We build small assembly and demonstration cells and buy in the robots for them. We want our own table-top SCARA robot, with its controller built in, delivered with its hand and ready to bolt into a cell.

1. 3,000 a year. Factory cost at most 3,200 euros, complete with hand.
2. Reach 400 mm, vertical stroke 150 mm, and 3 kg on the shaft including any tool.
3. It serves everything from 160 mm out to full reach, over 240° round its column.
4. At least 3 m/s horizontally at full reach and 1 m/s vertically. Parts are set down at any angle, repeating within ±0.05 mm.
5. It presses parts home with 83 N.
6. The hand grips blocks 9 mm wide and lifts flat parts by vacuum, without a tool change. Parts weigh up to 50 g and lie between deck level and 120 mm above it. The cell supplies air at 5 bar and vacuum at 0.8 bar.
7. The cell's deck has four M8 screws from beneath, on a 120 mm square, and two 6 mm reference pins 120 mm apart, 19 mm behind the rear screws. Its foot may take up 220 x 160 mm of deck, and it may stand 750 mm high, hoses included.
8. At most 18 kg, so that it can be lifted in by hand.
9. Single-phase mains, 100 to 240 V, 660 VA continuous. The cell's connections and the control board are reached from the rear.
10. ISO 10218-1, with a two-channel stop. A load on the shaft must not drop when power fails.
11. Indoors, dry, 5 to 40 °C.
12. We are a sheet-metal and machine shop with hand assembly. Our press brake can't close a channel that is deeper than it is wide, and there is money for eight new dies and moulds.

The designer's answer:

**What the joints must do**

The links are 225 and 175 mm, which gives 400 mm of reach. With the elbow folded to 141° the shaft comes in to 142 mm.

Stretched, with 3 kg at the end, the inertia about the shoulder is about 1 kg m². The payload gives 3 × 0.4² = 0.48, the outer arm, an estimated 4.5 kg at 0.29 m, gives 0.38, and the inner arm and rotors give the rest. Both joints run at 370°/s, or 6.46 rad/s. The tip then moves at 6.46 × (0.4 + 0.175) = 3.7 m/s.

**Reducers without play**

A planetary gearbox with 5 arc minutes of play would let the tip wander 0.58 mm at 400 mm. A two-stage belt drive of 50:1 needs about 7:1 in each stage. From a 20-tooth pinion in 3 mm pitch, that means a pulley 135 mm across on an arm 85 mm wide. So shoulder and elbow get strain wave units of 50:1, each with its own crossed roller bearing.

The shoulder's 200 W motor gives 0.64 × 50 × 0.7 = 22 N m rated. Its amplifier limits the peak to 56 N m, which the reducer bears. That reaches full speed in about 0.12 s. The elbow has a 100 W motor: 11 N m rated, 33 at peak. Both motors turn at 3,080 rpm. Eight M6 screws on a 32 mm circle hold the inner arm by friction to 8 × 9,000 N × 0.15 × 0.016 m = 173 N m.

**One shaft that lifts and turns**

A lift carriage with the roll motor aboard would carry 0.4 kg more up and down, and need a guide of its own. A hollow 16 mm ball screw spline needs neither. One nut on it turns to lift and the other turns to roll, and both motors stand still in the arm.

The lift motor drives its nut through a 32:40 belt. On a 16 mm lead that gives 0.32 × 1.25 × 2π / 0.016 × 0.85 = 133 N. Rolling alone would screw the shaft up or down, so the lift motor turns along with it. At 1 m/s with full roll it runs at 5,230 rpm, with a back EMF of 36 V on a 48 V supply.

The roll needs 8:1. In one stage the large pulley would have 160 teeth and be 153 mm across, in an arm 130 mm wide. Two stages, 20:50 and 20:64, fit. The same 100 W motor serves elbow, lift and roll, and all four motors use one type of amplifier board. The cost aim asks for that.

**Lines that don't bend at the joints**

Two electrical leads, a tool lead and three air tubes must reach the outer arm. In a ring they measure 22 mm across, while the shoulder reducer has a 14 mm bore. They go over the top instead, in a 35 mm conduit. Its ends stand in swivels on the shoulder and elbow axes at one height, 403 mm above the foot, so their distance never changes.

The housing must therefore reach forward over the inner arm. A neck behind the arm carries it, leaving at least 6 mm above the arm. The neck's V shape lets the shoulder swing 132° either way.

Each amplifier sits on its motor. The arm's motors then need only one 48 V lead and one five-core chain through the conduit, not three sets of motor and encoder leads.

**Deck height**

Bolted straight to the deck, the robot would bring the cup from deck level to only 68 mm. A taller pedestal would need a larger die. A riser of two milled plates and two sawn walls adds 75 mm and repeats the deck's screw and pin pattern.

**Castings, sheet and moulds**

A solid block for the pedestal, 182 x 140 x 234 mm, would weigh 16 kg before it was hollowed out. At 3,000 a year, pedestal, inner arm and outer tray are die cast in A380, with walls of mostly 4 to 4.5 mm, draft, and 0.5 mm of stock on machined faces. Diagonal ribs keep the two open arm sections from twisting.

The arm's PC-ABS cover, the cap under the spline nut and the finger tips are moulded. With an extrusion die for the housing's seat, that makes seven tools. A moulded housing would take the eighth, and would still need an earthed metal frame for the mains parts. The housing is bent steel, 2 mm for the chassis and 1.5 mm for the cover. The cover is a channel 100 mm wide and 168 mm deep, which the brake can't close, so the lower part of one side is cut separately and welded on.

Motor flanges, the four larger pulleys and the hand's press stud are turned, and brackets are laser-cut. Motors, reducers, screw spline, brake, belts, converter and gripper are bought.

**Hand**

An angular gripper and a suction stem hang side by side from one clamped block. The pads are set at 9°, so they stand parallel on a 9 mm block. Each presses with 0.1 N m / 0.026 m = 3.8 N, and at a friction of 0.5 the two hold 3.8 N. The 10 mm cup holds 0.08 N/mm² × 78 mm² = 6 N. A 50 g part lifted at 30 m/s² asks 0.05 × (30 + 9.8) = 2 N.

The cup hangs 6 mm lower than the finger tips, and on a rigid stem it would keep them that far off the deck. So the stem is sprung and gives 10 mm. It must be a type whose rod can't turn, or a part on the cup would lose its angle. The parts list doesn't ask for that yet.

Pads and cup hold a part with only a few newtons, too little to press it home. An 8 mm stud of stainless steel does that once the part is let go. It is screwed under the block on the shaft's axis, and its push goes straight into the shaft's end. It ends 0.8 mm below the finger tips, so they stay clear when a part is pressed in flush.

**Assembly and service**

The outer arm is built up on its tray and bolted to the inner arm from below. Belts are tensioned by sliding motors and the intermediate shaft in slots. A hole through the plates above keeps one of that shaft's two screws within reach. The elbow motor comes off without parting the arms. The rear panel carries the control board, and its leads hang in bows long enough to draw it out 100 mm.

**Check against the brief**

1. Cost: not costed. Common types of motor and amplifier, bent sheet and seven tools serve it. The whole parts list, with labour, has to be priced against the 3,200 euros before release.
2. Reach 400 mm: met. Stroke 150 mm: met at the shaft; with this hand the press stud meets the deck 1.5 mm before the end. Payload 3 kg: torque is sufficient by calculation, with the stretched arm at full speed in 0.12 s and 133 N to lift 32 N; duty to be tested.
3. Area: met for the shaft, which reaches from 142 to 400 mm, with 264° of shoulder swing. With this hand missed close beside the base, where the roll is limited: at 160 mm and 120° from straight ahead the pedestal is 88 mm from the shaft and the riser 67 mm, and a line on the hand stands out 100 mm. The hand, lines included, must be drawn in to 60 mm, which leaves 7 mm free; the lines' bends, and their slack for a full turn, have to be worked out.
4. Speeds: 3.7 m/s and 1 m/s by calculation. Any angle: met away from the base, with a full turn either way; missed close beside it, as under 3. Repeatability: to be tested.
5. Pressing: met by calculation, 133 N rated at the shaft, passed on by the press stud. Whatever lies under the open fingers, 40 mm beside the stud, may stand no more than 0.8 mm above the pressed part. Under the cup, 55 mm beside the stud, the limit is 4.5 mm, where its spring is used up. Whether the buyer's parts leave that room is still to be asked.
6. Hand: grip met by calculation for 50 g at up to 30 m/s². The roll's full 2,600°/s would put about 110 m/s² on a part at the cup, so while a part is carried the controller must hold arm and roll together to 30 m/s². With the arm at rest that allows the roll about 1,300°/s. The cup works from the deck to 143 mm. The finger tips come down to 0.8 mm above the deck, where the press stud touches and the cup has given 5.5 mm. The pads then begin 1 mm above the deck, which serves blocks from 2 mm high; flatter ones there are missed. The buyer has yet to say how low the lowest block is; under 2 mm, the pads must reach further down. Toward the stud a gripped block may reach 36 mm from the middle of the fingers, and whatever lies under the stud must stay 0.8 mm lower than their tips. This gripper is no tool for 3 kg.
7. Deck pattern: met, four M8 threads on a 120 mm square and two 6 mm holes 120 mm apart, 19 mm behind the rear threads. Deck covered: met, 176 x 144 mm of 220 x 160 mm under the riser; the housing and the rear plugs overhang it. Height about 670 mm of 750 mm over the tied hose: met.
8. Mass: to be tested, 16.1 kg estimated.
9. Mains: met by calculation. At its full 600 W of output the converter would take about 660 W, or 695 VA at a power factor of 0.95, and three-second peaks go higher still. So the controller holds the mean output to 500 W, which takes 579 VA. Rear access: met, as the rear panel holds all the cell's connections, and the control board reaches 75 mm in and comes out 100 mm with it.
10. Stop circuit: two channels, each with a force-guided relay; conformity to be tested. Load on power failure: missed. The lift brake gives 0.32 N m where 3.3 kg asks 0.07. The roll has no brake, however, and the same load pulls on its motor with about 0.01 N m through the screw. Only friction resists that. The roll motor needs a brake like the lift's, about 0.1 kg more; its room and supply have to be worked out.
11. Temperature: to be tested. About 50 W of converter loss in 35 m³/h of air is a rise of 4 K at free flow.
12. Brake and tools: met. Without its welded part the cover's shorter side is 73 mm deep in a width of 100 mm, and the tools are seven of eight.

Two more weak spots remain. After a stop, the stretched arm runs on for an estimated 30 to 35°, since shoulder and elbow have only the stop resistor to brake them. The guard's distance must follow from that run-on, measured with 3 kg at full speed. A full-speed hit on the shoulder's end stop brings ½ × 1 × 6.46² = 21 J into a urethane block 12 mm thick, which needs a crash test.

I have yet to work out the closer hand with its lines and the roll motor's brake, and the model that follows has neither. Both hold up its release.

design.py (build123d, millimetres) builds the pieces and their assembly, and ends with product, the parts list, where each made piece names the folder of its shop programs. Its other words: bodies: what moves as one, the first standing still; joins: how the copies of a body hold; joints: a tree, each at 0 in the pose drawn; loops: pins that close a linkage; couples: gears, screws, belts and cables; cables: drawn only; order: each copy with the way it comes from, and how far; show: about six seconds of the product at work; stands: false if it is held, hung or bolted down; mounted: what a wall, door or bench holds; yearly: how many are made in a year; spec: the ratings, loads, sizes and flows of such a product; drives: what moves each axis; tools: tool points with their payload; unit: two parts of one bought reducer or screw. Part 1 of 5:

FILE: design.py
"""Table-top SCARA robot with its controller in the base: 400 mm reach, 150 mm stroke, 3 kg. On a riser, with a gripper and suction hand.

The large pieces of a link have that link's joint axis as their z axis, and all heights count from the underside of the pedestal.
"""
import math
from functools import cache
from types import SimpleNamespace as Sizes

from build123d import *


# ---- Axes
ARM_1, ARM_2 = 225, 175
SHOULDER_RANGE, ELBOW_RANGE, STROKE, ROLL_RANGE = 132, 141, 150, 360
SHOULDER_POSE, ELBOW_POSE, LIFT_POSE = 24, -71, 33  # from straight ahead, from stretched, below the top of the stroke
ROLL_POSE = 270  # from the middle of its range, where the hand's lines hang all but unwound
REDUCTION, LEAD = 50, 16

# ---- Threads and stock
PITCH = {2.5: 0.45, 3: 0.5, 4: 0.7, 5: 0.8, 6: 1, 8: 1.25, 10: 1.5}
CLEAR = {2.5: 2.9, 3: 3.4, 4: 4.5, 5: 5.5, 6: 6.6, 8: 9}
CAP_HEAD = {3: (5.5, 2.5), 4: (7, 3), 5: (8.5, 4), 6: (10, 5), 8: (13, 6), 10: (16, 8)}  # ISO 4762: head, key
PAN_HEAD = {2.5: (5, 2.1), 3: (5.6, 2.4), 4: (8, 3.1)}  # ISO 7045: across, high
SINK = {3: (6.5, 3.2), 4: (7.5, 4.2), 5: (9.5, 6), 6: (11, 6.5)}  # counterbores: across, deep
CLINCH = {3: Sizes(hole=4.2, body=6.3, high=1.5), 4: Sizes(hole=5.4, body=7.9, high=2)}  # self-clinching nuts
STANDOFF_THREAD = {6: 4.5, 25: 6}  # hexagon standoffs M3: length, and depth of the thread
STOCK = 0.5  # on die-cast faces that are machined
RIB_DRAFT = 1.5
LEAD_IN = 0.5
DOWEL, DOWEL_DEPTH, FOOT_DOWEL = 4, 6, 6  # ISO 2338 m6, in H7 holes
CORD, GLAND, GLAND_W = 1.5, 1.15, 2.1  # O-ring cord, and the depth and width of its groove
PILOT_LAND = 1  # between the bore that centres a reducer and the groove round it

# ---- Bought drive units
MOTOR_200 = Sizes(side=60, length=76, flange=7, pilot=50, pilot_h=3, circle=70, screw=5, screws=4, shaft=14, journal=17, out=25, key=5, bearing=30, stator=46, rotor=25, board_z=48, wire=2)
MOTOR_100 = Sizes(side=40, length=62, flange=5, pilot=30, pilot_h=2.5, circle=46, screw=4, screws=2, shaft=8, journal=10, out=25, key=0, bearing=19, stator=34, rotor=17, board_z=37, wire=1.4)
GEAR_20 = Sizes(d=93, flange=10, body=72, length=38, out=53, pilot=56, circle=82, screw=5, screws=8, sunk=5.2, out_circle=32, out_screw=6, out_screws=8, bore=14, teeth=50.8, seal=18, taps=0, hub=24, lock=11,
                motor=MOTOR_200, motor_gap=10, washer=(20, 3), pin_at=90, out_pin=44)
GEAR_17 = Sizes(d=79, flange=8, body=63, length=37, out=45.5, pilot=48, circle=71, screw=4, screws=6, sunk=0, out_circle=27, out_screw=5, out_screws=6, bore=10, teeth=43.2, seal=14, taps=6, hub=18, lock=9.5,
                motor=MOTOR_100, motor_gap=13.5, washer=(12, 2), pin_at=15, out_pin=37)
GEAR_PILOT_H, SHAFT_FLAT, MOTOR_SHIELD, MOTOR_BEARING_W = 2, 0.5, 11, 5
SHAFT_STEP, SHAFT_TAP, HUB_PROUD = 3.5, 10, 1  # a motor shaft's shoulder, from its flange; the M4 in its end; how far a hub stands past a shaft's end, for the end screw to clamp it
ENCODER_D, ENCODER_H, ENCODER_CIRCLE, ENCODER_SHAFT = 34, 15, 27, 8
BRAKE_D, BRAKE_H, BRAKE_EARS, BRAKE_DROP = 39, 14, 24, 25
NUT = Sizes(body=42, flange=54, flange_t=4, ring=21, circle=48, pilot=32.5, pilot_h=2, screw_circle=25.5, spline_circle=25, screw_l=38, spline_l=46.4)

# ---- Riser
RISER_H, RISER_L, RISER_W, RISER_T, RISER_X = 75, 176, 144, 10, 43
RISER_WALL_T, RISER_WALL_W, RISER_WALL_X, RISER_SCREW_Y = 12, 120, 80, 35

# ---- Pedestal; its front faces -x
FOOT_BOLTS = [(x, y) for x in (-35, 85) for y in (-60, 60)]  # four M8 on a 120 mm square
FOOT_PINS = [(104, -60), (104, 60)]  # reference holes, which bring a robot back to its taught points
FOOT_HALF, FOOT_TOP, FOOT_PAD, FOOT_R = 70, 10, 1.5, 13
FRONT, REAR, PEDESTAL_HALF, PEDESTAL_R, PEDESTAL_WALL = -49, 132, 51, 31, 4.5
DECK, NECK_TOP, NECK_ROOF, REAR_WALL, PEDESTAL_DRAFT = 178, 234, 6.5, 5, 0.5
NECK = [(73, 8), (131, 60)]  # the V that clears arm 1 at both ends of its swing, with the bumpers crushed to half
NECK_SCREWS = [(87, 0), (119, -34), (119, 34)]
DUCT_X, DUCT_L, DUCT_W = 108, 28, 44  # cable way through neck, seat and chassis
HATCH_HALF, HATCH_Z = 35, (22, 216)  # rear opening
PANEL_SCREW_Y, PANEL_SCREW_Z, TAB_SCREW_Z = 41, (40, 90, 140, 190), (272, 310)
SHOULDER_FLANGE_D, SHOULDER_FLANGE_T, SHOULDER_SEAT_T, MOTOR_WAY = 90, GEAR_20.motor_gap, 7.5, 62
SHOULDER_SEAT = 169  # the flange stands 1 proud of the deck, so the reducer bears on machined faces alone
# End stops: a screw head under each arm meets a urethane block (thick, wide, high) square on, and a cast lug with a web stands behind the block
OVERRUN, STOP_LUG = 1, 5
SHOULDER_STOP = Sizes(r=64, screw=10, boss=20, block=(12, 20, 11), web=31, about=(0, 0), ahead=180, swing=SHOULDER_RANGE, z=DECK)
SEAT_FRONT, SEAT_HALF, SEAT_FLOOR, SEAT_TOP, SEAT_RIM = 56, 57, 240, 249, 6.5
SEAT_SCREWS = [(64, -38), (64, -8)]

# ---- Upper housing
SHEET, HEAVY_SHEET = 1.5, 2
HOUSING_FRONT, HOUSING_HALF, HOUSING_LOW, TOP, SLOPE_X = -56, 50, 235, 403, 61
PANEL_LOW, PANEL_TOP = 12, 330
VENT_W, VENT_H, VENT_PITCH, VENT_X, VENT_ROWS = 5, 6, 10, -36, ((390, 10), (380, 11))
SCREEN, SCREEN_T, SCREEN_HOLES = 92, 1, [(x, y) for x in (-41.25, 41.25) for y in (-41.25, 41.25)]  # a 92 mm fan screen under the slope's vents keeps a 1 mm probe from the mains
MESH_T, MESH_GAP, MESH_PITCH, MESH_SIDE = 0.4, 0.7, 1.3, 76
SIDE_SCREW_X, SIDE_SCREW_Z = -48, (268, 369)
MODE_LAMPS = [(y, 391) for y in (18.75, 6.25, -6.25)] + [(y, 379) for y in (18.75, 6.25, -6.25, -18.75, -31.25)]
LAMP_BOARD, LAMP_BOARD_Z, LAMP_BOARD_HOLES = (78, 40), 376, [(-20, -10), (20, -10)]
LAMP_AT = (28, -30)
BOARD_T, BOARD_R, STANDOFF = 1.6, 2, 6
SUPPLY_X, SUPPLY_Y, SUPPLY_Z, SUPPLY_L, SUPPLY_TOP = 25, 8, 304, 134, 350  # upright of the supply bracket
SUPPLY_FEET = [(-30, 41), (10, 41), (48, 41)]
CONVERTER, CONVERTER_HOLES = (130, 86, 43), [(x, z) for x in (-45, 45) for z in (-24, 24)]
SUPPLY_BOARD, SUPPLY_BOARD_Z, SUPPLY_BOARD_HOLES = (124, 96), 298, [(x, y) for x in (-57, 0, 57) for y in (-43, 43)]
RESISTORS, RESISTOR_HOLES = {"Braking resistor": (0, -34), "Stop resistor": (0, -7)}, [(-36, 0), (36, 0)]  # of the chopper, and of the dynamic brake
CONTROL_X, CONTROL_Y, CONTROL_Z, CARRIER_SCREWS = 91, 33, 98, [(23, 50), (23, 146)]
CONTROL_BOARD, CONTROL_BOARD_HOLES = (68, 142), [(x, y) for x in (-29, 29) for y in (-66, -4, 66)]
AMPLIFIER, AMPLIFIER_HOLES = (40, 70), [(-8, -31), (8, 17)]
# Where the leads enter each board's keyed sockets
AMPLIFIER_SOCKETS = Sizes(power=(-13, 35), power_on=(0.5, 35), motor=(-20, 12), brake=(20, 7), encoder=(-12.5, 35), chain=(-0.5, 35), chain_on=(12, 35))  # the last three on its back
PLUG_PITCH, PLUG_OUT, PLUG_WIRE, SIGNAL_PLUG_H = 5.08, 10, 5, 8  # the 16 A plugs' pitch, how far they stand past a board's edge and their wires above it; the height of an upright signal plug
SUPPLY_SOCKETS = Sizes(feed=(44, 48), resistors=[(62, -14), (62, -31)], thermostats=[(62, 24), (62, 15)], arm=(-62, 30), shoulder=(-62, 16), fan=(-62, 2), logic=(-62, -17))  # the last four face the rear opening
CONTROL_SOCKETS = Sizes(logic=(13, 66), lamps=(-16, 66), chain=(-18, 58), mode=(-29, 42), pendant=(-29, 23), stop=(-29, 9), tool=(-29, -24), ethernet=(19, 57), usb=(24, 15), inputs=(0, -66), outputs=(25, -24))
LAMP_SOCKETS = Sizes(control=(0, -13), lamp=(-32, -12))
EARTH_STUDS, CHASSIS_EARTH_AT = {(12, 91): -90, (-3, 91): 0, (-21, 91): 0}, (96, -36)  # place and heading of the lugs from inlet, converter and chassis
INLET_AT, INLET_CUT, INLET_SCREWS = (-8, 66), (27.5, 32), 20  # IEC 60320 C14
PORTS = [(y, 125) for y in (-27, -9, 9)]  # stop and guard, outputs, inputs
KEY_AT, KEY_HOLE, KEY_NOTCH = (-20, 167), 16.2, (1.7, 17.9)  # mode key: IEC 60947-5-1 D16, with the notch that keeps it from turning
PENDANT_AT = (0, 318)
FAN_AT, FAN, FAN_T, FAN_HOLES, GRILLE_PITCH = (0, 277), 60, 10, [(x, y) for x in (-25, 25) for y in (-25, 25)], 7.5
COUPLERS, REAR_AIR = [(18, 197), (-18, 197)], [(-25, 32), (-8, 38), (9, 32)]  # Ethernet, USB; air
DSUB_25, DSUB_15 = Sizes(shell=38.4, rear=41.3, cut=42.5, screws=47, flange=53), Sizes(shell=24.7, rear=27.5, cut=28.8, screws=33.3, flange=39.2)  # IEC 60807-3
DSUB_REAR_W, DSUB_CUT_W = 10.7, 11.4

# ---- Arm 1
ARM_R, ARM_LOW, ARM_TOP, ELBOW_TOP, ARM_WALL, ARM_RIB, ARM_DRAFT = 42.5, 190, 228, 220, 4.5, 3.5, 1
ARM_CROSSES, CROSS_HALF, CROSS_ANGLE, STOP_TAP = (76, 153), 50, 40, 18  # diagonal ribs keep the open section from twisting; short webs tie them square to the walls
STOP_SETTING = 30  # a second stop screw, so far to either side of the first, takes as much off the shoulder's swing on that side
SHOULDER_FACE = SHOULDER_SEAT + SHOULDER_FLANGE_T + GEAR_20.length
ARM_WEB, ARM_PILOT, SHOULDER_WELL, SHOULDER_DISH = 6, 2, 75, 53
SHOULDER_SPOT, ELBOW_SPOT = 50, 44  # spot faces, masked in coating: the reducers' screws bear on bare metal
SEAL_D, SEAL_H, SEAL_SEAT = 74, 6, 215.5
ELBOW_STOP = Sizes(r=50, screw=8, boss=17, block=(8, 16, 8), web=26, about=(ARM_1, 0), ahead=0, swing=ELBOW_RANGE, z=ELBOW_TOP)

# ---- Arm 2: the cover
NOSE_R, BELLY_X, BELLY_HALF, FLANK_R, TAIL = 47, 85, 65, 490, -75
SKIRT_LOW, SKIRT_DRAW, LEDGE, LEDGE_W, COVER_WALL, COVER_LEAN, TAIL_LEAN = 231, 0.6, 263, 2.5, 2.5, 2, 10
CREASE = [(223, 278), (219, 293), (213, 307), (204, 318), (188, 327), (150, 341), (110, 354), (72, 365), (35, 375), (0, 384), (-30, 388), (-80, 389)]
HOOD_FOOT_Z, HOOD_FOOT, HOOD_TOP = 335, [(-64, 51), (40, 74), (146, 46)], [(-64, 34), (40, 41), (105, 39)]
TURRET = [(22, 373), (22.3, 362), (23, 362), (23.3, 352)]  # radius and height of its two steps
TURRET_FOOT_Z, TURRET_FOOT, TURRET_FOOT_X = 300, (41, 43), 169
FLUTE_AT, FLUTE_R, LEDGE_SCREW = (133, 58), 10.5, (132, 52)
WINDOW_FRONT, WINDOW_REAR, WINDOW_HALF, SLOT_HALF = 96, -26, 24, 17
TOP_SCREWS_X, TOP_SCREW_Y, PLATE_HALF = (-26, 93), 29.5, 35
CAP_R, CAP_STEP, CAP_NOSE_R, CAP_LOW, CAP_TAIL_R, CAP_TAIL_Z, CAP_WALL, CAP_EAR_Z = 33, 209, 21.5, 193, 15.5, 220, 2, 222
CAP_SCREWS = [(ARM_2 - 6, -36.3), (ARM_2 - 6, 36.3)]
TURRET_BORE, NOSE_SCREW_Z, COUNTERSINK = 35.5, 246, 6.7
GUARD_R, GUARD_LOW, GUARD_WALL = 21.2, 331, 1.4  # a sleeve in the turret keeps fingers from the belts
LIFT_BUFFER, BUFFER_WASHER = (17, 36, 7), (17, 30, 2)  # they lie in the cap; the lower collar lifts them against the spline nut, and the cap takes no blow
DROP_BUFFER, DROP_WASHER = (34, 42, 17), (17, 42, 2)  # they stand on the screw nut's fixed flange and stop the upper collar, with 5 mm to give before the turning nut

# ---- Arm 2: tray and drives
TRAY_LOW, TRAY_FLOOR, TRAY_RIM, TRAY_INSET, TRAY_WALL = 229, 233, 257, 3.2, 4
ELBOW_SEAT, ELBOW_FLANGE_T, ELBOW_TAP, SPLINE_SEAT, SPLINE_BOSS = 237, GEAR_17.motor_gap, 8.1, 229.5, 236
ELBOW_FACE = ELBOW_SEAT + GEAR_17.flange - GEAR_17.length
TRAY_RIB, TRAY_CROSS, TRAY_RIB_ANGLE, NOSE_RIB, HIGH_RIB, LOW_RIB = 3.5, (62, 0), 49, (72, 138), 252, 240  # diagonal ribs; the one under the first roll belt is low
POST_D, LOW_POST, LIFT_POST, NUT_POST = 8.4, LEDGE - COVER_WALL, 293, 298
NUT_POSTS = [(148, -42), (148, 42), (169, -38.5), (169, 38.5)]
NUT_PLATE_T, NUT_PLATE_REAR, BRACKET_X, BRACKET_SCREWS = 8, 124, 122, [(136, -23), (136, 23)]
DRIVER_WAY = 6  # through nut plate and bracket, so that the second roll belt can be tensioned again in service
LUG_Y, LUG_Z = 11, 274
BELT_PITCH, BELT_W, BELT_BACK, BELT_LAND = 3, 9, 0.8, 0.38  # HTD 3M
GROOVE_R, GROOVE_DEPTH, TOOTH_R = 0.91, 1.28, 0.26  # ISO 13050, H3M
LIFT_TEETH, SCREW_TEETH, LIFT_BELT = 32, 40, 106
PINION_TEETH, IDLER_TEETH, SPLINE_TEETH, FIRST_BELT, SECOND_BELT = 20, 50, 64, 75, 80
LIFT_HEADING, SECOND_HEADING, FIRST_HEADING = -14.5, 19, 10  # each belt, from its small pulley to its large one
MOTOR_PLATE_T, SLOT_TRAVEL = 4, 3
LIFT_EARS, ROLL_EARS = [(44, 0), (-28, 12), (-27, -14)], [(-27, -10), (14, -26), (24, 27)]
PINION = Sizes(flange=23, flange_t=1.2, face=10.3, hub=14, length=20.2, screw_z=16.5)
FACE_W, IDLER_Z, IDLER_SHAFT, IDLER_LOW, IDLER_NOSE, IDLER_BODY, IDLER_FLANGE = 11, 241, 8, 223, 23, 27, 38
IDLER_CIRCLE, IDLER_EAR_ANGLE, IDLER_EAR, IDLER_FLANGE_T = 60, 55, 13, 6  # the holder's two screws lie clear of pulleys and belts
IDLER_PAD, IDLER_KEY, IDLER_KEY_DEPTH, IDLER_FLAT = TRAY_FLOOR + 1.5, (2, 20), 1.2, 8
IDLER_THREAD, IDLER_TAP = 4, 8  # for the end screw of the intermediate shaft
UPPER_BEARING, LOWER_BEARING = Sizes(name=608, d=22, w=7, inner=12.5), Sizes(name=698, d=19, w=6, inner=11.5)  # the belts load them with 310 and 230 N
SPLINE_NUT_TOP, SPLINE_PULLEY_Z, SCREW_NUT_LOW, LIFT_BELT_Z = 249, 253.5, 284, 279
PULLEY_WEB, PULLEY_RING, PULLEY_RING_T, PULLEY_RING_BORE = 8, 34, 1.5, 24

# ---- Shaft and conduit
SHAFT_D, SHAFT_BORE, SHAFT_LOW, SHAFT_L, TOOL_FLAT, TOOL_FLAT_L = 16, 11, 127, 330, 1, 10
COLLAR_D, COLLAR_H, COLLAR_SCREW_R, SLIT, LOW_COLLAR = 30, 10, 11.2, 1.5, 149
RING_WIRE, RING_GAP, RING_BELOW, RING_PLAY = 1.6, 3.5, 2, 0.1  # DIN 7993 A16, so far below the shaft's end; it lies in the upper collar's recess, so no blow drives that off
CONDUIT_D, CONDUIT_ROOT, CONDUIT_BORE, CONDUIT_PITCH, CONDUIT_LOW, CONDUIT_BEND = 35, 31.5, 29, 4.5, 413, 452
FITTING_BORE, INSERT_H, HARNESS_R, HARNESS = 27, 10, 8, {0: 6, 60: 4, 120: 4, 180: 5, 240: 6, 300: 5}  # place and size of each line in the conduit
OUTER_LINE, OUTER_LINE_AT, TIE_ANGLES = 9, 192, (35, 90, 130, 153)  # the line tied along the conduit: its size, its side, and the ties round the arch
BUNDLE_R, BUNDLE_BEND, BUNDLE_LAY = 8.1, 32, 1100  # the five lines to the hand, tied together, and the length in which they twist once
BUNDLE = Sizes(cell=(-3.4, 0), tool=(-0.5, 6), air=[(3.6, -3), (3.6, 3)], vacuum=(-0.5, -6))
SADDLE_T, SADDLE_TAP, SADDLE_BAR, SADDLE_BAR_R = 2, 10, (8, 5.8), 2  # a screwed saddle holds the bundle's tie by a bar: from the screw, and from the face
ARM_SADDLE_AT, ARM_SADDLE_ANGLE = -66, -60  # round the nose, where the bundle passes the housing with the elbow folded
HAND_SADDLE_AT, HAND_SADDLE_ANGLE = (-9, -31), -140

# ---- Hand
HAND_W, HAND_Y, HAND_LOW, HAND_H, HAND_CLAMP, HAND_SLIT = 36, (-50, 22), 119, 22, (15, 133), 3
STEM_AT, STEM_ARM_W, STEM_ARM_T, STEM_ARM_END, STEM_LOW, STEM_TOP, CUP_H = (-50, -22), 20, 10, -61, 50, 147, 15
HAND_SPACER, SPACER_SCREW_ANGLE, STEM_ARM_HOLE = (16.2, 30, LOW_COLLAR - HAND_LOW - HAND_H), 90, (-38, 124)
HAND_CHANNEL = (8, 4)  # under the block, from the shaft's bore to the front: wide and deep
PRESS_STUD, PRESS_SCREWS = Sizes(d=8, low=40.5, flange=28, flange_t=3), [(-9, -6), (9, -6)]  # it ends 0.8 below the finger tips
JUNCTION_AT, JUNCTION_EAR, JUNCTION_TAP = (-2, 124), 2, 5  # the screw of the switch lead's junction box, on the block's side
LINE_SOCKET, SWITCH_LEAD_Z = (4, 108), 113  # the cell's line enters the gripper's back, and the switch lead its side
STEM_SCREW_Y = (STEM_AT[1] - 5, STEM_AT[1] + 5)
GRIPPER_AT, GRIPPER, FINGER_X, FINGER_Z, FINGER_OPEN, GRIPPER_PORTS = (2, -40), (22, 16, 56), 6, 72, 15, (95, 82)
AIR_ELBOW = {4: Sizes(body=10.5, axis=12, reach=18.5), 6: Sizes(body=12.8, axis=13, reach=21)}  # push-in, M5
TIP, TIP_DROP, TIP_WALL, TIP_SCREW = (12.5, 13, 19), 21, 3.5, 16
PAD, PAD_AT, PAD_ANGLE = (9, 10, 1), (4.6, 0, 1.4), 9  # rubber pads, which stand parallel on work 9 mm wide

UP, DOWN = (Align.CENTER, Align.CENTER, Align.MIN), (Align.CENTER, Align.CENTER, Align.MAX)
CUT = Mode.SUBTRACT


def tan(degrees):
    return math.tan(math.radians(degrees))


def polar(r, degrees, about=(0, 0)):
    return about[0] + r * math.cos(math.radians(degrees)), about[1] + r * math.sin(math.radians(degrees))


def circle_of(d, count, first=0, about=(0, 0)):
    return [polar(d / 2, first + 360 * k / count, about) for k in range(count)]


def level(points, z):
    return [(x, y, z) for x, y in points]


def both_sides(*points):
    return [(x, side * y) for x, y in points for side in (-1, 1)]


def turned_to(points, heading, about):
    return [polar(v, heading + 90, polar(u, heading, about)) for u, v in points]


def pitch_radius(teeth):
    return teeth * BELT_PITCH / (2 * math.pi)


def belt_span(small, large, teeth):
    """Centre distance at which a belt of so many teeth is taut."""
    step, span = pitch_radius(large) - pitch_radius(small), teeth * BELT_PITCH / 2
    for _ in range(30):
        lean = math.asin(step / span)
        span = ((teeth - (small + large) / 2) * BELT_PITCH - 2 * lean * step) / (2 * math.cos(lean))
    return span


def gear_screws(g):
    return circle_of(g.circle, g.screws, 180 / g.screws)


def output_screws(g, about=(0, 0)):
    return circle_of(g.out_circle, g.out_screws, 0, about)


def gear_pin(g, side=1):
    """The dowel that clocks a reducer's flange; side -1 where the reducer lies upside down."""
    return [polar(g.circle / 2, side * g.pin_at)]


def output_pin(g, side=1, about=(0, 0)):
    return [polar(g.out_pin / 2, side * 180 / g.out_screws, about)]


def motor_screws(m):
    return circle_of(m.circle, m.screws, 45)


def tail_x(z, inside=0):
    """The leaning rear face of the arm cover, or a face so far inside it."""
    return TAIL + 3 + (z - LEDGE) * tan(TAIL_LEAN) + inside / math.cos(math.radians(TAIL_LEAN))


SHAFT_AT, SHAFT_AXIS = (ARM_2, 0), Axis((ARM_2, 0, 0), (0, 0, 1))
STOP_HOLES = [polar(SHOULDER_STOP.r, side * STOP_SETTING) for side in (0, -1, 1)]
RESISTOR_SCREWS = [p for at in RESISTORS.values() for p in turned_to(RESISTOR_HOLES, 0, at)]
FLOOR_NUTS = SUPPLY_FEET + RESISTOR_SCREWS
SLOPE = Plane((SLOPE_X, 0, TOP), (1, 0, -1), (1, 0, 1))
SLOPE_VENTS = SLOPE.shift_origin(SLOPE.from_local_coords(((REAR - SLOPE_X) / math.sqrt(2) + 2, 0)))
SIDE_SCREWS, INLET_HOLES = [(SIDE_SCREW_X, z) for z in SIDE_SCREW_Z], circle_of(2 * INLET_SCREWS, 2, 0, INLET_AT)
PANEL_SCREWS, TAB_SCREWS = ([(y, z) for y in (-PANEL_SCREW_Y, PANEL_SCREW_Y) for z in heights] for heights in (PANEL_SCREW_Z, TAB_SCREW_Z))
PORT_POSTS = [p for at in PORTS for p in circle_of(DSUB_25.screws, 2, 90, at)]
LIFT_MOTOR_AT = polar(-belt_span(LIFT_TEETH, SCREW_TEETH, LIFT_BELT), LIFT_HEADING, SHAFT_AT)
IDLER_AT = polar(-belt_span(PINION_TEETH, SPLINE_TEETH, SECOND_BELT), SECOND_HEADING, SHAFT_AT)
ROLL_MOTOR_AT = polar(-belt_span(PINION_TEETH, IDLER_TEETH, FIRST_BELT), FIRST_HEADING, IDLER_AT)
LIFT_POSTS, ROLL_POSTS = turned_to(LIFT_EARS, LIFT_HEADING, LIFT_MOTOR_AT), turned_to(ROLL_EARS, FIRST_HEADING, ROLL_MOTOR_AT)
TRAY_POSTS = {LOW_POST: ROLL_POSTS + both_sides(LEDGE_SCREW), LIFT_POST: LIFT_POSTS, NUT_POST: NUT_POSTS}
WALL_POSTS = NUT_POSTS + both_sides(LEDGE_SCREW) + ROLL_POSTS[1:2]  # tied to the tray's wall by webs
IDLER_EARS = circle_of(IDLER_CIRCLE, 2)
IDLER_SCREWS = turned_to(IDLER_EARS, SECOND_HEADING + IDLER_EAR_ANGLE, IDLER_AT)
NUT_SCREWS = circle_of(NUT.circle, 6, 0, SHAFT_AT)
CHEEK_R = ((ARM_2 - BELLY_X) ** 2 + BELLY_HALF ** 2 - NOSE_R ** 2) / (2 * (BELLY_HALF - NOSE_R))  # the arc from belly to nose
SKIRT_LEAN = math.degrees(math.atan2(SKIRT_DRAW, LEDGE - SKIRT_LOW))
SKIRT_FOOT = Pos(*SHAFT_AT, SKIRT_LOW) * Rot(0, 0, 90 + ARM_SADDLE_AT) * Pos(0, -NOSE_R)
SADDLE_FACE = Plane(SKIRT_FOOT * Rot(90 - SKIRT_LEAN, 0, 0) * Pos(0, NOSE_SCREW_Z - SKIRT_LOW) * Rot(0, 0, 90))
PLATE_TOP = TOP - COVER_WALL
NOSE_FACE = Plane((ARM_2 + NOSE_R - 0.3, 0, NOSE_SCREW_Z), (0, 1, 0), (1, 0, 0))
LUG_FACE = Plane((tail_x(LUG_Z, COVER_WALL + HEAVY_SHEET), 0, LUG_Z), (0, 1, 0), (-1, 0, tan(TAIL_LEAN)))


# ---- Features that many pieces share

def section(*points):
    """Half section (radius, height) of a round piece."""
    return Face(Wire.make_polygon([(r, 0, z) for r, z in points]))


def outline(points, plane=Plane.XY):
    """A polygon on a plane; a third number rounds that corner."""
    with BuildSketch(plane) as sketch:
        with BuildLine():
            Polyline([p[:2] for p in points], close=True)
        make_face()
        for x, y, r in (p for p in points if len(p) > 2):
            fillet(sketch.vertices().sort_by_distance((x, y, 0))[0], r)
    return sketch.sketch.face()


def oblong(x0, x1, y0, y1, r=0, plane=Plane.XY):
    return outline([(x, y, r) if r else (x, y) for x, y in ((x0, y0), (x1, y0), (x1, y1), (x0, y1))], plane)


def mirrored(points):
    return points + [(p[0], -p[1], *p[2:]) for p in points[::-1]]


def height(z):
    return Plane.XY.offset(z)


def bent(points, t, plane):
    """Section of bent sheet: one face follows the points, the metal lies to their left, and the inside radius is t."""
    path = [Vector(*p) for p in points]
    ways = [(b - a).normalized() for a, b in zip(path, path[1:])]
    near, far = [], []
    for p, a, b in zip(path, ways[:1] + ways, ways + ways[-1:]):
        q, turn = p + Vector(-a.Y - b.Y, a.X + b.X) * (t / (1 + a.dot(b))), a.cross(b).Z
        near.append((p.X, p.Y, 2 * t if turn > 0 else t) if turn else (p.X, p.Y))
        far.append((q.X, q.Y, t if turn > 0 else 2 * t) if turn else (q.X, q.Y))
    return outline(near + far[::-1], plane)


def drill(plane, points, d, depth):
    """Holes from a plane into the piece that is being built."""
    add([Solid.make_cylinder(d / 2, depth, Plane(plane.from_local_coords(p), z_dir=-plane.z_dir)) for p in points], mode=CUT)


def tap(plane, points, m, depth):
    """Blind threads; the core hole goes three pitches deeper."""
    drill(plane, points, m, depth)
    drill(plane, points, round(m - PITCH[m], 1), depth + 3 * PITCH[m])


def taper(at, d, z0, z1, draft):
    """A drafted round, d across at z0, that grows toward z1."""
    return Solid.make_cone(d / 2, d / 2 + abs(z1 - z0) * tan(draft), abs(z1 - z0), Plane((*at, z0), (1, 0, 0), (0, 0, z1 - z0)))


def rib(x0, x1, y0, y1, tip, root):
    k = abs(root - tip) * tan(RIB_DRAFT)
    return Solid.make_loft([oblong(x0, x1, y0, y1, 0, height(tip)).outer_wire(), oblong(x0 - k, x1 + k, y0 - k, y1 + k, 0, height(root)).outer_wire()], True)


def brace(start, heading, long, t, tip, root):
    """A rib that runs from a point at an angle."""
    return Pos(*start) * Rot(0, 0, heading) * rib(0, long, -t / 2, t / 2, tip, root)


def wall_web(at, t, tip, root):
    """Runs from a rib's end straight out into the side wall."""
    x, y = at
    return rib(x - t / 2, x + t / 2, *sorted((y - math.copysign(t / 2, y), 2 * y)), tip, root)


def stop_seats(s):
    """Where the back of each bumper lies, with x toward the screw head that strikes it."""
    ends = [(s.ahead + side * (s.swing + OVERRUN), side * 90) for side in (-1, 1)]
    return [Pos(*polar(s.r, angle, s.about), s.z) * Rot(0, 0, angle - onward) * Pos(-CAP_HEAD[s.screw][0] / 2 - s.block[0], 0) for angle, onward in ends]


def stop_lugs(s):
    thick, wide, high = s.block
    lug = rib(-STOP_LUG, -high * tan(RIB_DRAFT), -wide / 2, wide / 2, high, -1) + rib(-s.web, -1, -STOP_LUG / 2, STOP_LUG / 2, high, -1)
    return [place * lug for place in stop_seats(s)]


def bulkhead(r, z0, z1, draft, spread):
    """The drafted back of a round boss, which runs out into the side walls along its tangents."""
    def plan(r, z):
        a, b = (Vector(*polar(r, s), z) for s in (-spread, spread))
        c, d = (Vector(*polar(50, (90 + spread) * s, polar(r, spread * s)), z) for s in (1, -1))
        return Wire([Edge.make_three_point_arc(a, (r, 0, z), b), *Wire.make_polygon([b, c, (-70, c.Y, z), (-70, d.Y, z), d, a], False).edges()])

    return Solid.make_loft([plan(r, z0), plan(r + (z1 - z0) * tan(draft), z1)], True)


def seat(at, d, mouth, floor):
    """A bore with a lead-in chamfer at its mouth."""
    way = math.copysign(LEAD_IN, floor - mouth)
    return Pos(*at) * Solid.revolve(section((0, mouth), (d / 2 + LEAD_IN, mouth), (d / 2, mouth + way), (d / 2, floor), (0, floor)), 360, Axis.Z)


def dsub_cutout(s):
    """Passes a socket's rear shell, and runs out to its two posts."""
    with BuildSketch() as cutout:
        RectangleRounded(DSUB_CUT_W, s.cut, 2)
        SlotCenterToCenter(s.screws, CLEAR[3], rotation=90)
    return cutout.sketch.face()


def edges_at(shape, z):
    return [e for e in shape.edges() if all(abs((e @ t).Z - z) < 1e-3 for t in (0, 0.4, 1))]


# ---- Base

def make_riser_plate():
    """The M8 threads take the pedestal's screws in the upper plate, and screws from under the cell's deck in the lower one."""
    with BuildPart() as plate:
        Box(RISER_L, RISER_W, RISER_T, align=DOWN)
        drill(Plane.XY, [(x - RISER_X, y) for x, y in FOOT_BOLTS], 8, RISER_T)
        drill(Plane.XY, [(x - RISER_X, y) for x, y in FOOT_PINS], FOOT_DOWEL, RISER_T)
        screws = both_sides((-RISER_WALL_X, RISER_SCREW_Y), (RISER_WALL_X, RISER_SCREW_Y))
        drill(Plane.XY, screws, CLEAR[6], RISER_T)
        drill(Plane.XY, screws, *SINK[6])
    return plate.part


def make_riser_wall():
    high = RISER_H - 2 * RISER_T
    with BuildPart() as wall:
        Box(RISER_WALL_T, RISER_WALL_W, high)
        for side in (-1, 1):
            tap(Plane((0, 0, side * high / 2), (1, 0, 0), (0, 0, side)), both_sides((0, RISER_SCREW_Y)), 6, 15)
    return wall.part


def pedestal_plan(z, wall=0):
    lean = (z - FOOT_TOP) * tan(PEDESTAL_DRAFT)
    rear = (REAR - REAR_WALL - lean, PEDESTAL_HALF - wall - lean, 2) if wall else (REAR, PEDESTAL_HALF - lean)
    return outline(mirrored([rear, (FRONT + wall + lean, PEDESTAL_HALF - wall - lean, PEDESTAL_R - wall)]), height(z))


def neck_plan(z, wall=0):
    shift = (z - DECK) * tan(2) + wall * 1.5
    (x0, y0), (x1, y1) = NECK
    return outline(mirrored([(REAR + 20, y1), (x1 + shift, y1), (x0 + shift, y0, 10)]), height(z))


def foot_plan(z):
    lean = (z - FOOT_PAD) * tan(2)
    return outline(mirrored([(REAR, FOOT_HALF - lean), (FRONT - 1 + lean, FOOT_HALF - lean, FOOT_R)]), height(z))


def hatch():
    """The rear opening, through which the controller slides in."""
    return Solid.make_loft([oblong(-HATCH_HALF - k, HATCH_HALF + k, HATCH_Z[0] - k, HATCH_Z[1] + k, 4, Plane.YZ.offset(x)).outer_wire() for x, k in ((REAR - 9, 0), (REAR, 0.5))], True)


@cache
def pedestal_room():
    """The inside of the pedestal, open below, with the boss that carries the shoulder drive."""
    ceiling, boss = DECK - PEDESTAL_WALL, SHOULDER_SEAT - SHOULDER_SEAT_T
    with BuildPart() as room:
        extrude(oblong(FRONT, REAR, -FOOT_HALF, FOOT_HALF), ceiling)
        loft([neck_plan(z, PEDESTAL_WALL) for z in (ceiling - 1, NECK_TOP - NECK_ROOF)], ruled=True)
        loft([pedestal_plan(z, PEDESTAL_WALL) for z in (FOOT_PAD, NECK_TOP)], ruled=True, mode=Mode.INTERSECT)
        with BuildPart(mode=CUT):
            add([bulkhead(SHOULDER_FLANGE_D / 2 + 4, boss + 4, DECK, 3, 45), taper((0, 0), SHOULDER_FLANGE_D + 2, boss, DECK, 3)])
            with BuildPart(mode=CUT):  # the front corners are cored
                for s in (-1, 1):
                    loft([outline([polar(30, 132 * s), polar(70, (132 - k) * s), polar(70, (132 + k) * s)], height(z)) for z, k in ((boss, 22), (DECK, 21))], ruled=True)
                add(taper((0, 0), SHOULDER_FLANGE_D + 4, boss, DECK, 1.5), mode=CUT)
    return room.part


def foot_pockets():
    """They keep the foot's flange to an even wall between the bolts."""
    return [Solid.make_loft([oblong(x0 + k, x1 - k, y - 6 + k, y + 6 - k, 3, height(z)).outer_wire() for z, k in ((FOOT_PAD, 0), (FOOT_TOP - PEDESTAL_WALL, 0.4))], True)
            for x0, x1 in ((-22, 72), (112, 127)) for y in (-59, 59)]


@cache
def pedestal_casting():
    floor = SHOULDER_SEAT
    with BuildPart() as casting:
        extrude(oblong(FRONT - 9, REAR + 9, -FOOT_HALF, FOOT_HALF), DECK)
        loft([neck_plan(z) for z in (DECK - 1, NECK_TOP + STOCK)], ruled=True)
        loft([pedestal_plan(z) for z in (FOOT_TOP - 1, NECK_TOP + 2)], ruled=True, mode=Mode.INTERSECT)
        with BuildPart() as foot:
            loft([foot_plan(z) for z in (FOOT_PAD, FOOT_TOP)], ruled=True)
            add([taper(at, 18, -STOCK, FOOT_PAD + 1, 5) for at in FOOT_BOLTS])
        add(stop_lugs(SHOULDER_STOP))
        add([pedestal_room(), *foot_pockets()], mode=CUT)
        add(hatch(), mode=CUT)
        add(taper((0, 0), SHOULDER_FLANGE_D - 1.6, floor + STOCK, DECK + 1, 3), mode=CUT)
        loft([oblong(-s, s, -s, s, 5, height(z)) for s, z in ((MOTOR_WAY / 2, floor - SHOULDER_SEAT_T - 1), (MOTOR_WAY / 2 + 0.6, floor + 1))], ruled=True, mode=CUT)
        loft([duct(z, k) for z, k in ((NECK_TOP - NECK_ROOF - 1, 0), (NECK_TOP + 1, 0.5))], ruled=True, mode=CUT)
        add([taper(at, CLEAR[8] - 1.6, -1, FOOT_TOP + 1, 3) for at in FOOT_BOLTS], mode=CUT)
    return casting.part


def make_pedestal():
    with BuildPart() as pedestal:
        add(pedestal_casting())
        split(bisect_by=Plane.XY)
        split(bisect_by=height(NECK_TOP), keep=Keep.BOTTOM)
        drill(height(FOOT_TOP), FOOT_BOLTS, CLEAR[8], FOOT_TOP)
        drill(height(FOOT_TOP), FOOT_PINS, FOOT_DOWEL, FOOT_TOP)
        add(seat((0, 0), SHOULDER_FLANGE_D, DECK, SHOULDER_SEAT), mode=CUT)
        drill(height(SHOULDER_SEAT), gear_screws(GEAR_20), GEAR_20.screw, SHOULDER_SEAT_T)
        drill(height(SHOULDER_SEAT), gear_pin(GEAR_20), DOWEL, SHOULDER_SEAT_T)
        drill(height(NECK_TOP), NECK_SCREWS, 5, NECK_ROOF)
        drill(Plane.YZ.offset(REAR), PANEL_SCREWS, 4, 9)
    return pedestal.part


def duct(z, wider=0):
    return oblong(DUCT_X - DUCT_L / 2 - wider, DUCT_X + DUCT_L / 2 + wider, -DUCT_W / 2 - wider, DUCT_W / 2 + wider, 7, height(z))


def seat_profile():
    half = [(SEAT_HALF, NECK_TOP, 2), (SEAT_HALF, SEAT_TOP, 2.5), (SEAT_HALF - SEAT_RIM, SEAT_TOP, 1), (SEAT_HALF - SEAT_RIM, SEAT_FLOOR, 0.5)]
    return outline(half + [(-y, z, r) for y, z, r in half[::-1]], Plane.YZ.offset(SEAT_FRONT))


def make_housing_seat():
    """The rim on top of the neck, which carries the housing over arm 1."""
    with BuildPart() as channel:
        extrude(seat_profile(), REAR - SEAT_FRONT, dir=(1, 0, 0))
        extrude(duct(NECK_TOP), 9, mode=CUT)
        drill(height(SEAT_FLOOR), NECK_SCREWS, CLEAR[5], 9)
        drill(height(SEAT_FLOOR), SEAT_SCREWS, 4, 9)
    return channel.part


def make_housing_chassis():
    """Floor and front of the upper housing, with a tab on each side for the cover."""
    t, half, top = HEAVY_SHEET, HOUSING_HALF - SHEET, TOP - SHEET - 0.3
    with BuildPart() as chassis:
        extrude(bent([(HOUSING_FRONT, top), (HOUSING_FRONT, SEAT_FLOOR), (REAR - 3, SEAT_FLOOR)], t, Plane.XZ), half - 2 * t - 0.5, both=True)
        extrude(oblong(HOUSING_FRONT + 7, REAR - 3, -half + 0.4, half - 0.4, 1, height(SEAT_FLOOR)), t)
        tabs = [(SIDE_SCREW_X + 8, half), (HOUSING_FRONT, half), (HOUSING_FRONT, -half), (SIDE_SCREW_X + 8, -half)]
        extrude(bent(tabs, t, height(SEAT_FLOOR + 7)), top - SEAT_FLOOR - 9, dir=(0, 0, 1))
        extrude(duct(SEAT_FLOOR, t), t, mode=CUT)  # the cut edge stays back from the cables
        floor, front = height(SEAT_FLOOR + t), Plane.YZ.offset(HOUSING_FRONT + t)
        drill(floor, NECK_SCREWS, CLEAR[5], t)
        drill(floor, SEAT_SCREWS, CLEAR[4], t)
        drill(floor, FLOOR_NUTS, CLINCH[4].hole, t)
        drill(floor, [CHASSIS_EARTH_AT], 4, t)
        drill(Plane.XZ.offset(half), SIDE_SCREWS, CLINCH[4].hole, 2 * half)
        drill(front, MODE_LAMPS, 3.2, t)
        drill(front, [(y, LAMP_BOARD_Z + z) for y, z in LAMP_BOARD_HOLES], 4.2, t)
    return chassis.part


@cache
def housing_shell():
    t, half, run = SHEET, HOUSING_HALF, REAR - SLOPE_X
    side = [(HOUSING_FRONT, HOUSING_LOW), (SEAT_FRONT - 1, HOUSING_LOW), (SEAT_FRONT - 1, SEAT_FLOOR + 1), (REAR - 4, SEAT_FLOOR + 1),
            (REAR - 4, TOP - run + 4), (SLOPE_X + 4, TOP - 4), (HOUSING_FRONT, TOP - 4)]
    with BuildPart() as cover:
        extrude(bent([(half, TOP - 9), (half, TOP), (-half, TOP), (-half, TOP - 9)], t, Plane.YZ.offset(HOUSING_FRONT)), SLOPE_X - 3 - HOUSING_FRONT, dir=(1, 0, 0))
        extrude(bent([(REAR, TOP - run), (SLOPE_X, TOP), (0, TOP)], t, Plane.XZ), half - 2 * t - 0.5, both=True)
        extrude(oblong(6, run * math.sqrt(2), -half + t + 0.5, half - t - 0.5, 0, SLOPE), t, dir=-SLOPE.z_dir)
        for s in (-1, 1):
            extrude(outline(side, Plane.XZ.offset(-s * half)), t, dir=(0, -s, 0))
            tab = [(REAR, s * (PANEL_SCREW_Y - 6)), (REAR, s * half), (REAR - 9, s * half)][::s]
            extrude(bent(tab, t, height(SEAT_FLOOR + 4)), PANEL_TOP - SEAT_FLOOR - 5, dir=(0, 0, 1))
        with BuildSketch(Plane.XZ):
            with Locations([(VENT_X + k * VENT_PITCH, z) for z, count in VENT_ROWS for k in range(count)]):
                Rectangle(VENT_W, VENT_H)
        extrude(amount=half, both=True, mode=CUT)
        with BuildSketch(SLOPE_VENTS):
            with GridLocations(VENT_PITCH, 26, 8, 3):
                Rectangle(VENT_W, 20)
        extrude(amount=-t, mode=CUT)
        drill(SLOPE_VENTS, SCREEN_HOLES, 3, t)
        drill(Plane.XZ.offset(half), SIDE_SCREWS, CLEAR[4], 2 * half)
        drill(Plane.YZ.offset(REAR), TAB_SCREWS, CLINCH[3].hole, t)
        drill(height(TOP), [(0, 0)], 32.4, t)  # M32 conduit fitting
        drill(height(TOP), [LAMP_AT], 16.3, t)
    return cover.part


def far_side():
    # The brake can't close so deep a channel, so this part of the cover is cut apart and welded on
    return Solid.make_box(250, 25, PANEL_TOP + 0.5 - NECK_TOP, Plane((HOUSING_FRONT - 9, HOUSING_HALF - 20, NECK_TOP)))


def make_housing_cover():
    with BuildPart() as cover:
        add(housing_shell())
        add(far_side(), mode=CUT)
    return cover.part


def make_cover_side():
    with BuildPart() as side:
        add(housing_shell())
        add(far_side(), mode=Mode.INTERSECT)
    return side.part


def make_rear_panel():
    """Flat; its x is the base's y, and its y the height."""
    top = height(SHEET)
    with BuildPart() as panel:
        with BuildSketch():
            add(oblong(-HOUSING_HALF, HOUSING_HALF, PANEL_LOW, PANEL_TOP, 2))
            with Locations(INLET_AT):
                RectangleRounded(*INLET_CUT, 2, mode=CUT)
            with Locations(PORTS):
                add(dsub_cutout(DSUB_25), mode=CUT)
            with Locations(PENDANT_AT):
                add(dsub_cutout(DSUB_15), 90, mode=CUT)
            with Locations(KEY_AT):
                Circle(KEY_HOLE / 2, mode=CUT)
                Rectangle(KEY_NOTCH[0], KEY_NOTCH[1] - KEY_HOLE / 2, align=(Align.CENTER, Align.MIN), mode=CUT)
            with Locations(FAN_AT):  # air inlets
                for rows, count in (([0], 7), ([-17.5, 17.5], 5)):
                    with Locations([(0, z) for z in rows]), GridLocations(GRILLE_PITCH, 0, count, 1):
                        Rectangle(VENT_W, 15, mode=CUT)
        extrude(amount=SHEET)
        drill(top, PANEL_SCREWS, CLEAR[4], SHEET)
        drill(top, TAB_SCREWS + CARRIER_SCREWS + turned_to(FAN_HOLES, 0, FAN_AT), CLEAR[3], SHEET)
        drill(top, INLET_HOLES, CLINCH[3].hole, SHEET)
        drill(top, EARTH_STUDS, 4, SHEET)
        drill(top, COUPLERS, 22.3, SHEET)
        drill(top, REAR_AIR, 12.3, SHEET)
    return panel.part


def make_supply_bracket():
    with BuildPart() as bracket:
        foot = SEAT_FLOOR + HEAVY_SHEET
        extrude(bent([(SUPPLY_Y, SUPPLY_TOP), (SUPPLY_Y, foot), (46, foot)], HEAVY_SHEET, Plane.YZ.offset(SUPPLY_X)), SUPPLY_L / 2, both=True)
        for z, holes, d in ((SUPPLY_Z, CONVERTER_HOLES, CLEAR[3]), (SUPPLY_BOARD_Z, SUPPLY_BOARD_HOLES, 4.2)):
            drill(Plane((SUPPLY_X, SUPPLY_Y, z), (1, 0, 0), (0, -1, 0)), holes, d, HEAVY_SHEET)
        drill(height(foot + HEAVY_SHEET), SUPPLY_FEET, CLEAR[4], HEAVY_SHEET)
    return bracket.part


def make_control_carrier():
    with BuildPart() as carrier:
        extrude(bent([(REAR, CONTROL_Y - 15), (REAR, CONTROL_Y), (CONTROL_X - CONTROL_BOARD[0] / 2 - 1, CONTROL_Y)], SHEET, height(CONTROL_Z)), CONTROL_BOARD[1] / 2 + 2, both=True)
        drill(Plane((CONTROL_X, CONTROL_Y - SHEET, CONTROL_Z), (1, 0, 0), (0, -1, 0)), CONTROL_BOARD_HOLES, 4.2, SHEET)
        drill(Plane.YZ.offset(REAR), CARRIER_SCREWS, CLINCH[3].hole, SHEET)
    return carrier.part


def flange_bore(g, t, way):
    """Inside of a motor flange from the reducer's face down: reducer pilot, and the way for the hub."""
    r = g.pilot / 2
    return [(r + 0.3, t), (r, t - 0.3), (r, t - GEAR_PILOT_H - 0.4), (way / 2, t - GEAR_PILOT_H - 0.4)]


def gland_bore(g):
    return g.pilot + 2 * PILOT_LAND

def gland(g, z):
    """The groove for a reducer's O-ring. It lies outside the pilot, which centres the reducer."""
    with BuildSketch(height(z)) as groove:
        Circle(gland_bore(g) / 2 + GLAND_W)
        Circle(gland_bore(g) / 2, mode=CUT)
    return groove.sketch


def flange_rim(d, t):
    return [(d / 2 - LEAD_IN, 0), (d / 2, LEAD_IN), (d / 2, t - LEAD_IN), (d / 2 - LEAD_IN, t)]


def motor_pilot(m):
    """The motor's pilot, and the step for its O-ring."""
    r = m.pilot / 2
    return [(r, GLAND + 0.3), (r + 0.3, GLAND), (r + GLAND_W, GLAND), (r + GLAND_W, 0)]


def notches(g, wide, z):
    """Slots from the reducer's screws out through a flange's rim."""
    with BuildSketch(height(z)) as slots:
        with PolarLocations(g.circle / 2 + wide, g.screws, 180 / g.screws):
            SlotCenterToCenter(2 * wide, wide)
    return slots.sketch


SHOULDER_FLANGE = flange_rim(SHOULDER_FLANGE_D - 0.05, SHOULDER_FLANGE_T) + flange_bore(GEAR_20, SHOULDER_FLANGE_T, MOTOR_200.pilot) + motor_pilot(MOTOR_200)
ELBOW_FLANGE = flange_rim(GEAR_17.d, ELBOW_FLANGE_T) + flange_bore(GEAR_17, ELBOW_FLANGE_T, MOTOR_100.pilot) + motor_pilot(MOTOR_100)
SHOULDER_NOTCH, ELBOW_NOTCH, ELBOW_NOTCH_DEPTH, ELBOW_FLANGE_SCREWS = 6, 8, 4.5, circle_of(GEAR_17.circle, 3, 60)


def make_shoulder_flange():
    with BuildPart() as flange:
        revolve(section(*SHOULDER_FLANGE), Axis.Z)
        extrude(gland(GEAR_20, SHOULDER_FLANGE_T), -GLAND, mode=CUT)
        extrude(notches(GEAR_20, SHOULDER_NOTCH, 0), SHOULDER_FLANGE_T, mode=CUT)
        drill(height(SHOULDER_FLANGE_T), motor_screws(MOTOR_200), MOTOR_200.screw, SHOULDER_FLANGE_T)
        drill(height(SHOULDER_FLANGE_T), gear_pin(GEAR_20), DOWEL, SHOULDER_FLANGE_T)
    return flange.part


def make_elbow_flange():
    """It clears the heads of the reducer's screws, so the motor comes off while arm 2 stays on."""
    with BuildPart() as flange:
        revolve(section(*ELBOW_FLANGE), Axis.Z)
        extrude(gland(GEAR_17, ELBOW_FLANGE_T), -GLAND, mode=CUT)
        extrude(notches(GEAR_17, ELBOW_NOTCH, ELBOW_FLANGE_T), -ELBOW_NOTCH_DEPTH, mode=CUT)
        drill(height(ELBOW_FLANGE_T), ELBOW_FLANGE_SCREWS, CLEAR[GEAR_17.screw], ELBOW_FLANGE_T)
        tap(Plane((0, 0, 0), (1, 0, 0), (0, 0, -1)), motor_screws(MOTOR_100), MOTOR_100.screw, ELBOW_TAP)
    return flange.part


# ---- Arm 1

def arm_1_plan(z, inset):
    with BuildSketch(height(z)) as plan:
        with Locations((ARM_1 / 2, 0)):
            SlotCenterToCenter(ARM_1, 2 * (ARM_R - inset))
    return plan.sketch.face()


def arm_1_side(drop):
    """The arm from the side: level over each joint, falling between them."""
    return outline([(-50, ARM_LOW - 1), (ARM_1 + 50, ARM_LOW - 1), (ARM_1 + 50, ELBOW_TOP - drop), (ARM_1 - 60, ELBOW_TOP - drop, 150), (45, ARM_TOP - drop, 150), (-50, ARM_TOP - drop)], Plane.XZ)


@cache
def arm_1_room():
    """The ribbed hollow underside, and the well for the shoulder reducer."""
    with BuildPart() as room:
        loft([arm_1_plan(z, ARM_WALL - 0.5 + (z - ARM_LOW) * tan(2)) for z in (ARM_LOW, ARM_TOP)], ruled=True)
        extrude(arm_1_side(ARM_WALL), ARM_R, both=True, mode=Mode.INTERSECT)
        add(bulkhead(SHOULDER_WELL / 2 + 4, ARM_LOW - 1, ARM_TOP, 1.5, 38), mode=CUT)
        add(Pos(ARM_1, 0) * Rot(0, 0, 180) * bulkhead(SEAL_D / 2 + 3, ELBOW_FACE + ARM_PILOT - ARM_WALL, ARM_TOP, 3, 50), mode=CUT)
        add(taper((ARM_1, 0), GEAR_17.out + 6, ELBOW_FACE - ARM_WEB - STOCK, ARM_TOP, 3), mode=CUT)
        for x, angle in both_sides(*[(x, CROSS_ANGLE) for x in ARM_CROSSES]):
            back = CROSS_HALF if x > ARM_CROSSES[0] else SHOULDER_STOP.boss / 2 - 1  # the first cross starts in the stop's boss
            add(brace(polar(-back, angle, (x, 0)), angle, back + CROSS_HALF, ARM_RIB, ARM_LOW + 1, ARM_TOP), mode=CUT)
            add(wall_web(polar(CROSS_HALF, angle, (x, 0)), ARM_RIB + 1, ARM_LOW + 1, ARM_TOP), mode=CUT)
        add(brace((SHOULDER_WELL / 2, 0), 0, 20, ARM_RIB, ARM_LOW + 1, ARM_TOP), mode=CUT)
        add([brace(STOP_HOLES[0], side * (90 + STOP_SETTING / 2), math.dist(*STOP_HOLES[:2]), ARM_RIB, ARM_LOW + 1, ARM_TOP) for side in (-1, 1)], mode=CUT)
        add([taper(at, SHOULDER_STOP.boss, ARM_LOW - 1, ARM_TOP, 0.7) for at in STOP_HOLES], mode=CUT)
        add([taper(at, 7, ARM_TOP - ARM_WALL - 2, ARM_LOW, 1) for at in STOP_HOLES])
        r, pad = SHOULDER_WELL / 2, GEAR_20.out / 2
        revolve(section((0, ARM_LOW), (r + 0.8, ARM_LOW), (r - 0.2, ARM_TOP - ARM_WALL - 0.5), (pad + 4.2, ARM_TOP - ARM_WALL - 0.5), (pad + 3.5, SHOULDER_FACE - ARM_PILOT),
                        (pad - STOCK, SHOULDER_FACE - ARM_PILOT), (pad - STOCK - 0.2, SHOULDER_FACE - STOCK), (0, SHOULDER_FACE - STOCK)), Axis.Z)
    return room.part


@cache
def arm_1_casting():
    with BuildPart() as casting:
        loft([arm_1_plan(z, (z - ARM_LOW) * tan(ARM_DRAFT)) for z in (ARM_LOW, ARM_TOP + 1)], ruled=True)
        extrude(arm_1_side(0), ARM_R + 1, both=True, mode=Mode.INTERSECT)
        fillet([e for e in casting.edges() if min((e @ t).Z for t in (0, 1)) > ELBOW_TOP - 1 and not (e.geom_type == GeomType.LINE and abs((e % 0).Y) > 0.9)], 2)
        add(stop_lugs(ELBOW_STOP))
        add(arm_1_room(), mode=CUT)
        add(taper((0, 0), SHOULDER_DISH, SHOULDER_FACE + ARM_WEB + STOCK, ARM_TOP + 1, 10), mode=CUT)
        for d, z in ((SEAL_D - 1.4, SEAL_SEAT + STOCK), (SEAL_D - 3.4, ELBOW_FACE + ARM_PILOT), (GEAR_17.out - 1.2, ELBOW_FACE + STOCK)):
            add(taper((ARM_1, 0), d, z, ELBOW_TOP + 1, 4), mode=CUT)
    return casting.part


def make_inner_arm():
    with BuildPart() as arm:
        add(arm_1_casting())
        add(seat((0, 0), GEAR_20.out, SHOULDER_FACE - ARM_PILOT, SHOULDER_FACE), mode=CUT)
        add(seat((ARM_1, 0), GEAR_17.out, ELBOW_FACE + ARM_PILOT, ELBOW_FACE), mode=CUT)
        add(seat((ARM_1, 0), SEAL_D, ELBOW_TOP, SEAL_SEAT), mode=CUT)
        drill(height(SHOULDER_FACE + ARM_WEB + STOCK), [(0, 0)], SHOULDER_SPOT, STOCK)
        drill(height(SHOULDER_FACE + ARM_WEB), output_screws(GEAR_20), CLEAR[GEAR_20.out_screw], ARM_WEB)
        drill(height(SHOULDER_FACE + ARM_WEB), output_pin(GEAR_20), DOWEL, ARM_WEB)
        drill(height(ELBOW_FACE - ARM_WEB), [(ARM_1, 0)], ELBOW_SPOT, STOCK)
        drill(height(ELBOW_FACE), output_screws(GEAR_17, (ARM_1, 0)), CLEAR[GEAR_17.out_screw], ARM_WEB)
        drill(height(ELBOW_FACE), output_pin(GEAR_17, -1, (ARM_1, 0)), DOWEL, ARM_WEB)
        tap(Plane((0, 0, ARM_LOW), (1, 0, 0), (0, 0, -1)), STOP_HOLES, SHOULDER_STOP.screw, STOP_TAP)
    return arm.part


# ---- Arm 2

def arm_2_plan(z, inset, rear, corner=6):
    """Outline of arm 2, so far inside its skirt: a round nose, two arcs a side, and a square tail."""
    nose = polar(NOSE_R - inset, math.degrees(math.atan2(CHEEK_R - BELLY_HALF, ARM_2 - BELLY_X)), SHAFT_AT)
    tail = BELLY_HALF - FLANK_R + math.sqrt((FLANK_R - inset) ** 2 - (BELLY_X - rear) ** 2)
    with BuildSketch(height(z)) as plan:
        with BuildLine():
            ThreePointArc((nose[0], -nose[1]), (ARM_2 + NOSE_R - inset, 0), nose)
            for s in (-1, 1):
                RadiusArc((BELLY_X, s * (BELLY_HALF - inset)), (nose[0], s * nose[1]), s * (CHEEK_R - inset))
                RadiusArc((rear, s * tail), (BELLY_X, s * (BELLY_HALF - inset)), s * (FLANK_R - inset))
            Line((rear, tail), (rear, -tail))
        make_face()
        fillet(plan.vertices().group_by(Axis.X)[0], corner)
    return plan.sketch.face()


def hood_plan(z, wall):
    share = (z - HOOD_FOOT_Z) / (TOP - HOOD_FOOT_Z)
    side = [(a + (c - a) * share, b + (d - b) * share - 1.1 * wall) for (a, b), (c, d) in zip(HOOD_FOOT, HOOD_TOP)]
    side[2] = (side[2][0] - 1.17 * wall, side[2][1])
    with BuildSketch(height(z)) as plan:
        with BuildLine():
            for s in (-1, 1):
                ThreePointArc([(x, s * y) for x, y in side])
            for x, y in side[::2]:
                Line((x, y), (x, -y))
        make_face()
        fillet(plan.vertices().group_by(Axis.X)[-1], 8 - wall)
    return plan.sketch.face()


def under_crease(wall):
    """All that lies below the cover's crease, seen from the side."""
    crease = Edge.make_spline([Vector(*p) for p in CREASE])
    points = [crease @ (k / 40) + (crease % (k / 40)).rotate(Axis.Z, 90) * wall for k in range(41)] if wall else CREASE
    with BuildSketch(Plane.XZ) as side:
        with BuildLine():
            line = Spline(*points)
            Polyline(line @ 1, ((line @ 1).X, SKIRT_LOW), (CREASE[0][0] + 5, SKIRT_LOW), line @ 0)
        make_face()
    return side.sketch.face()
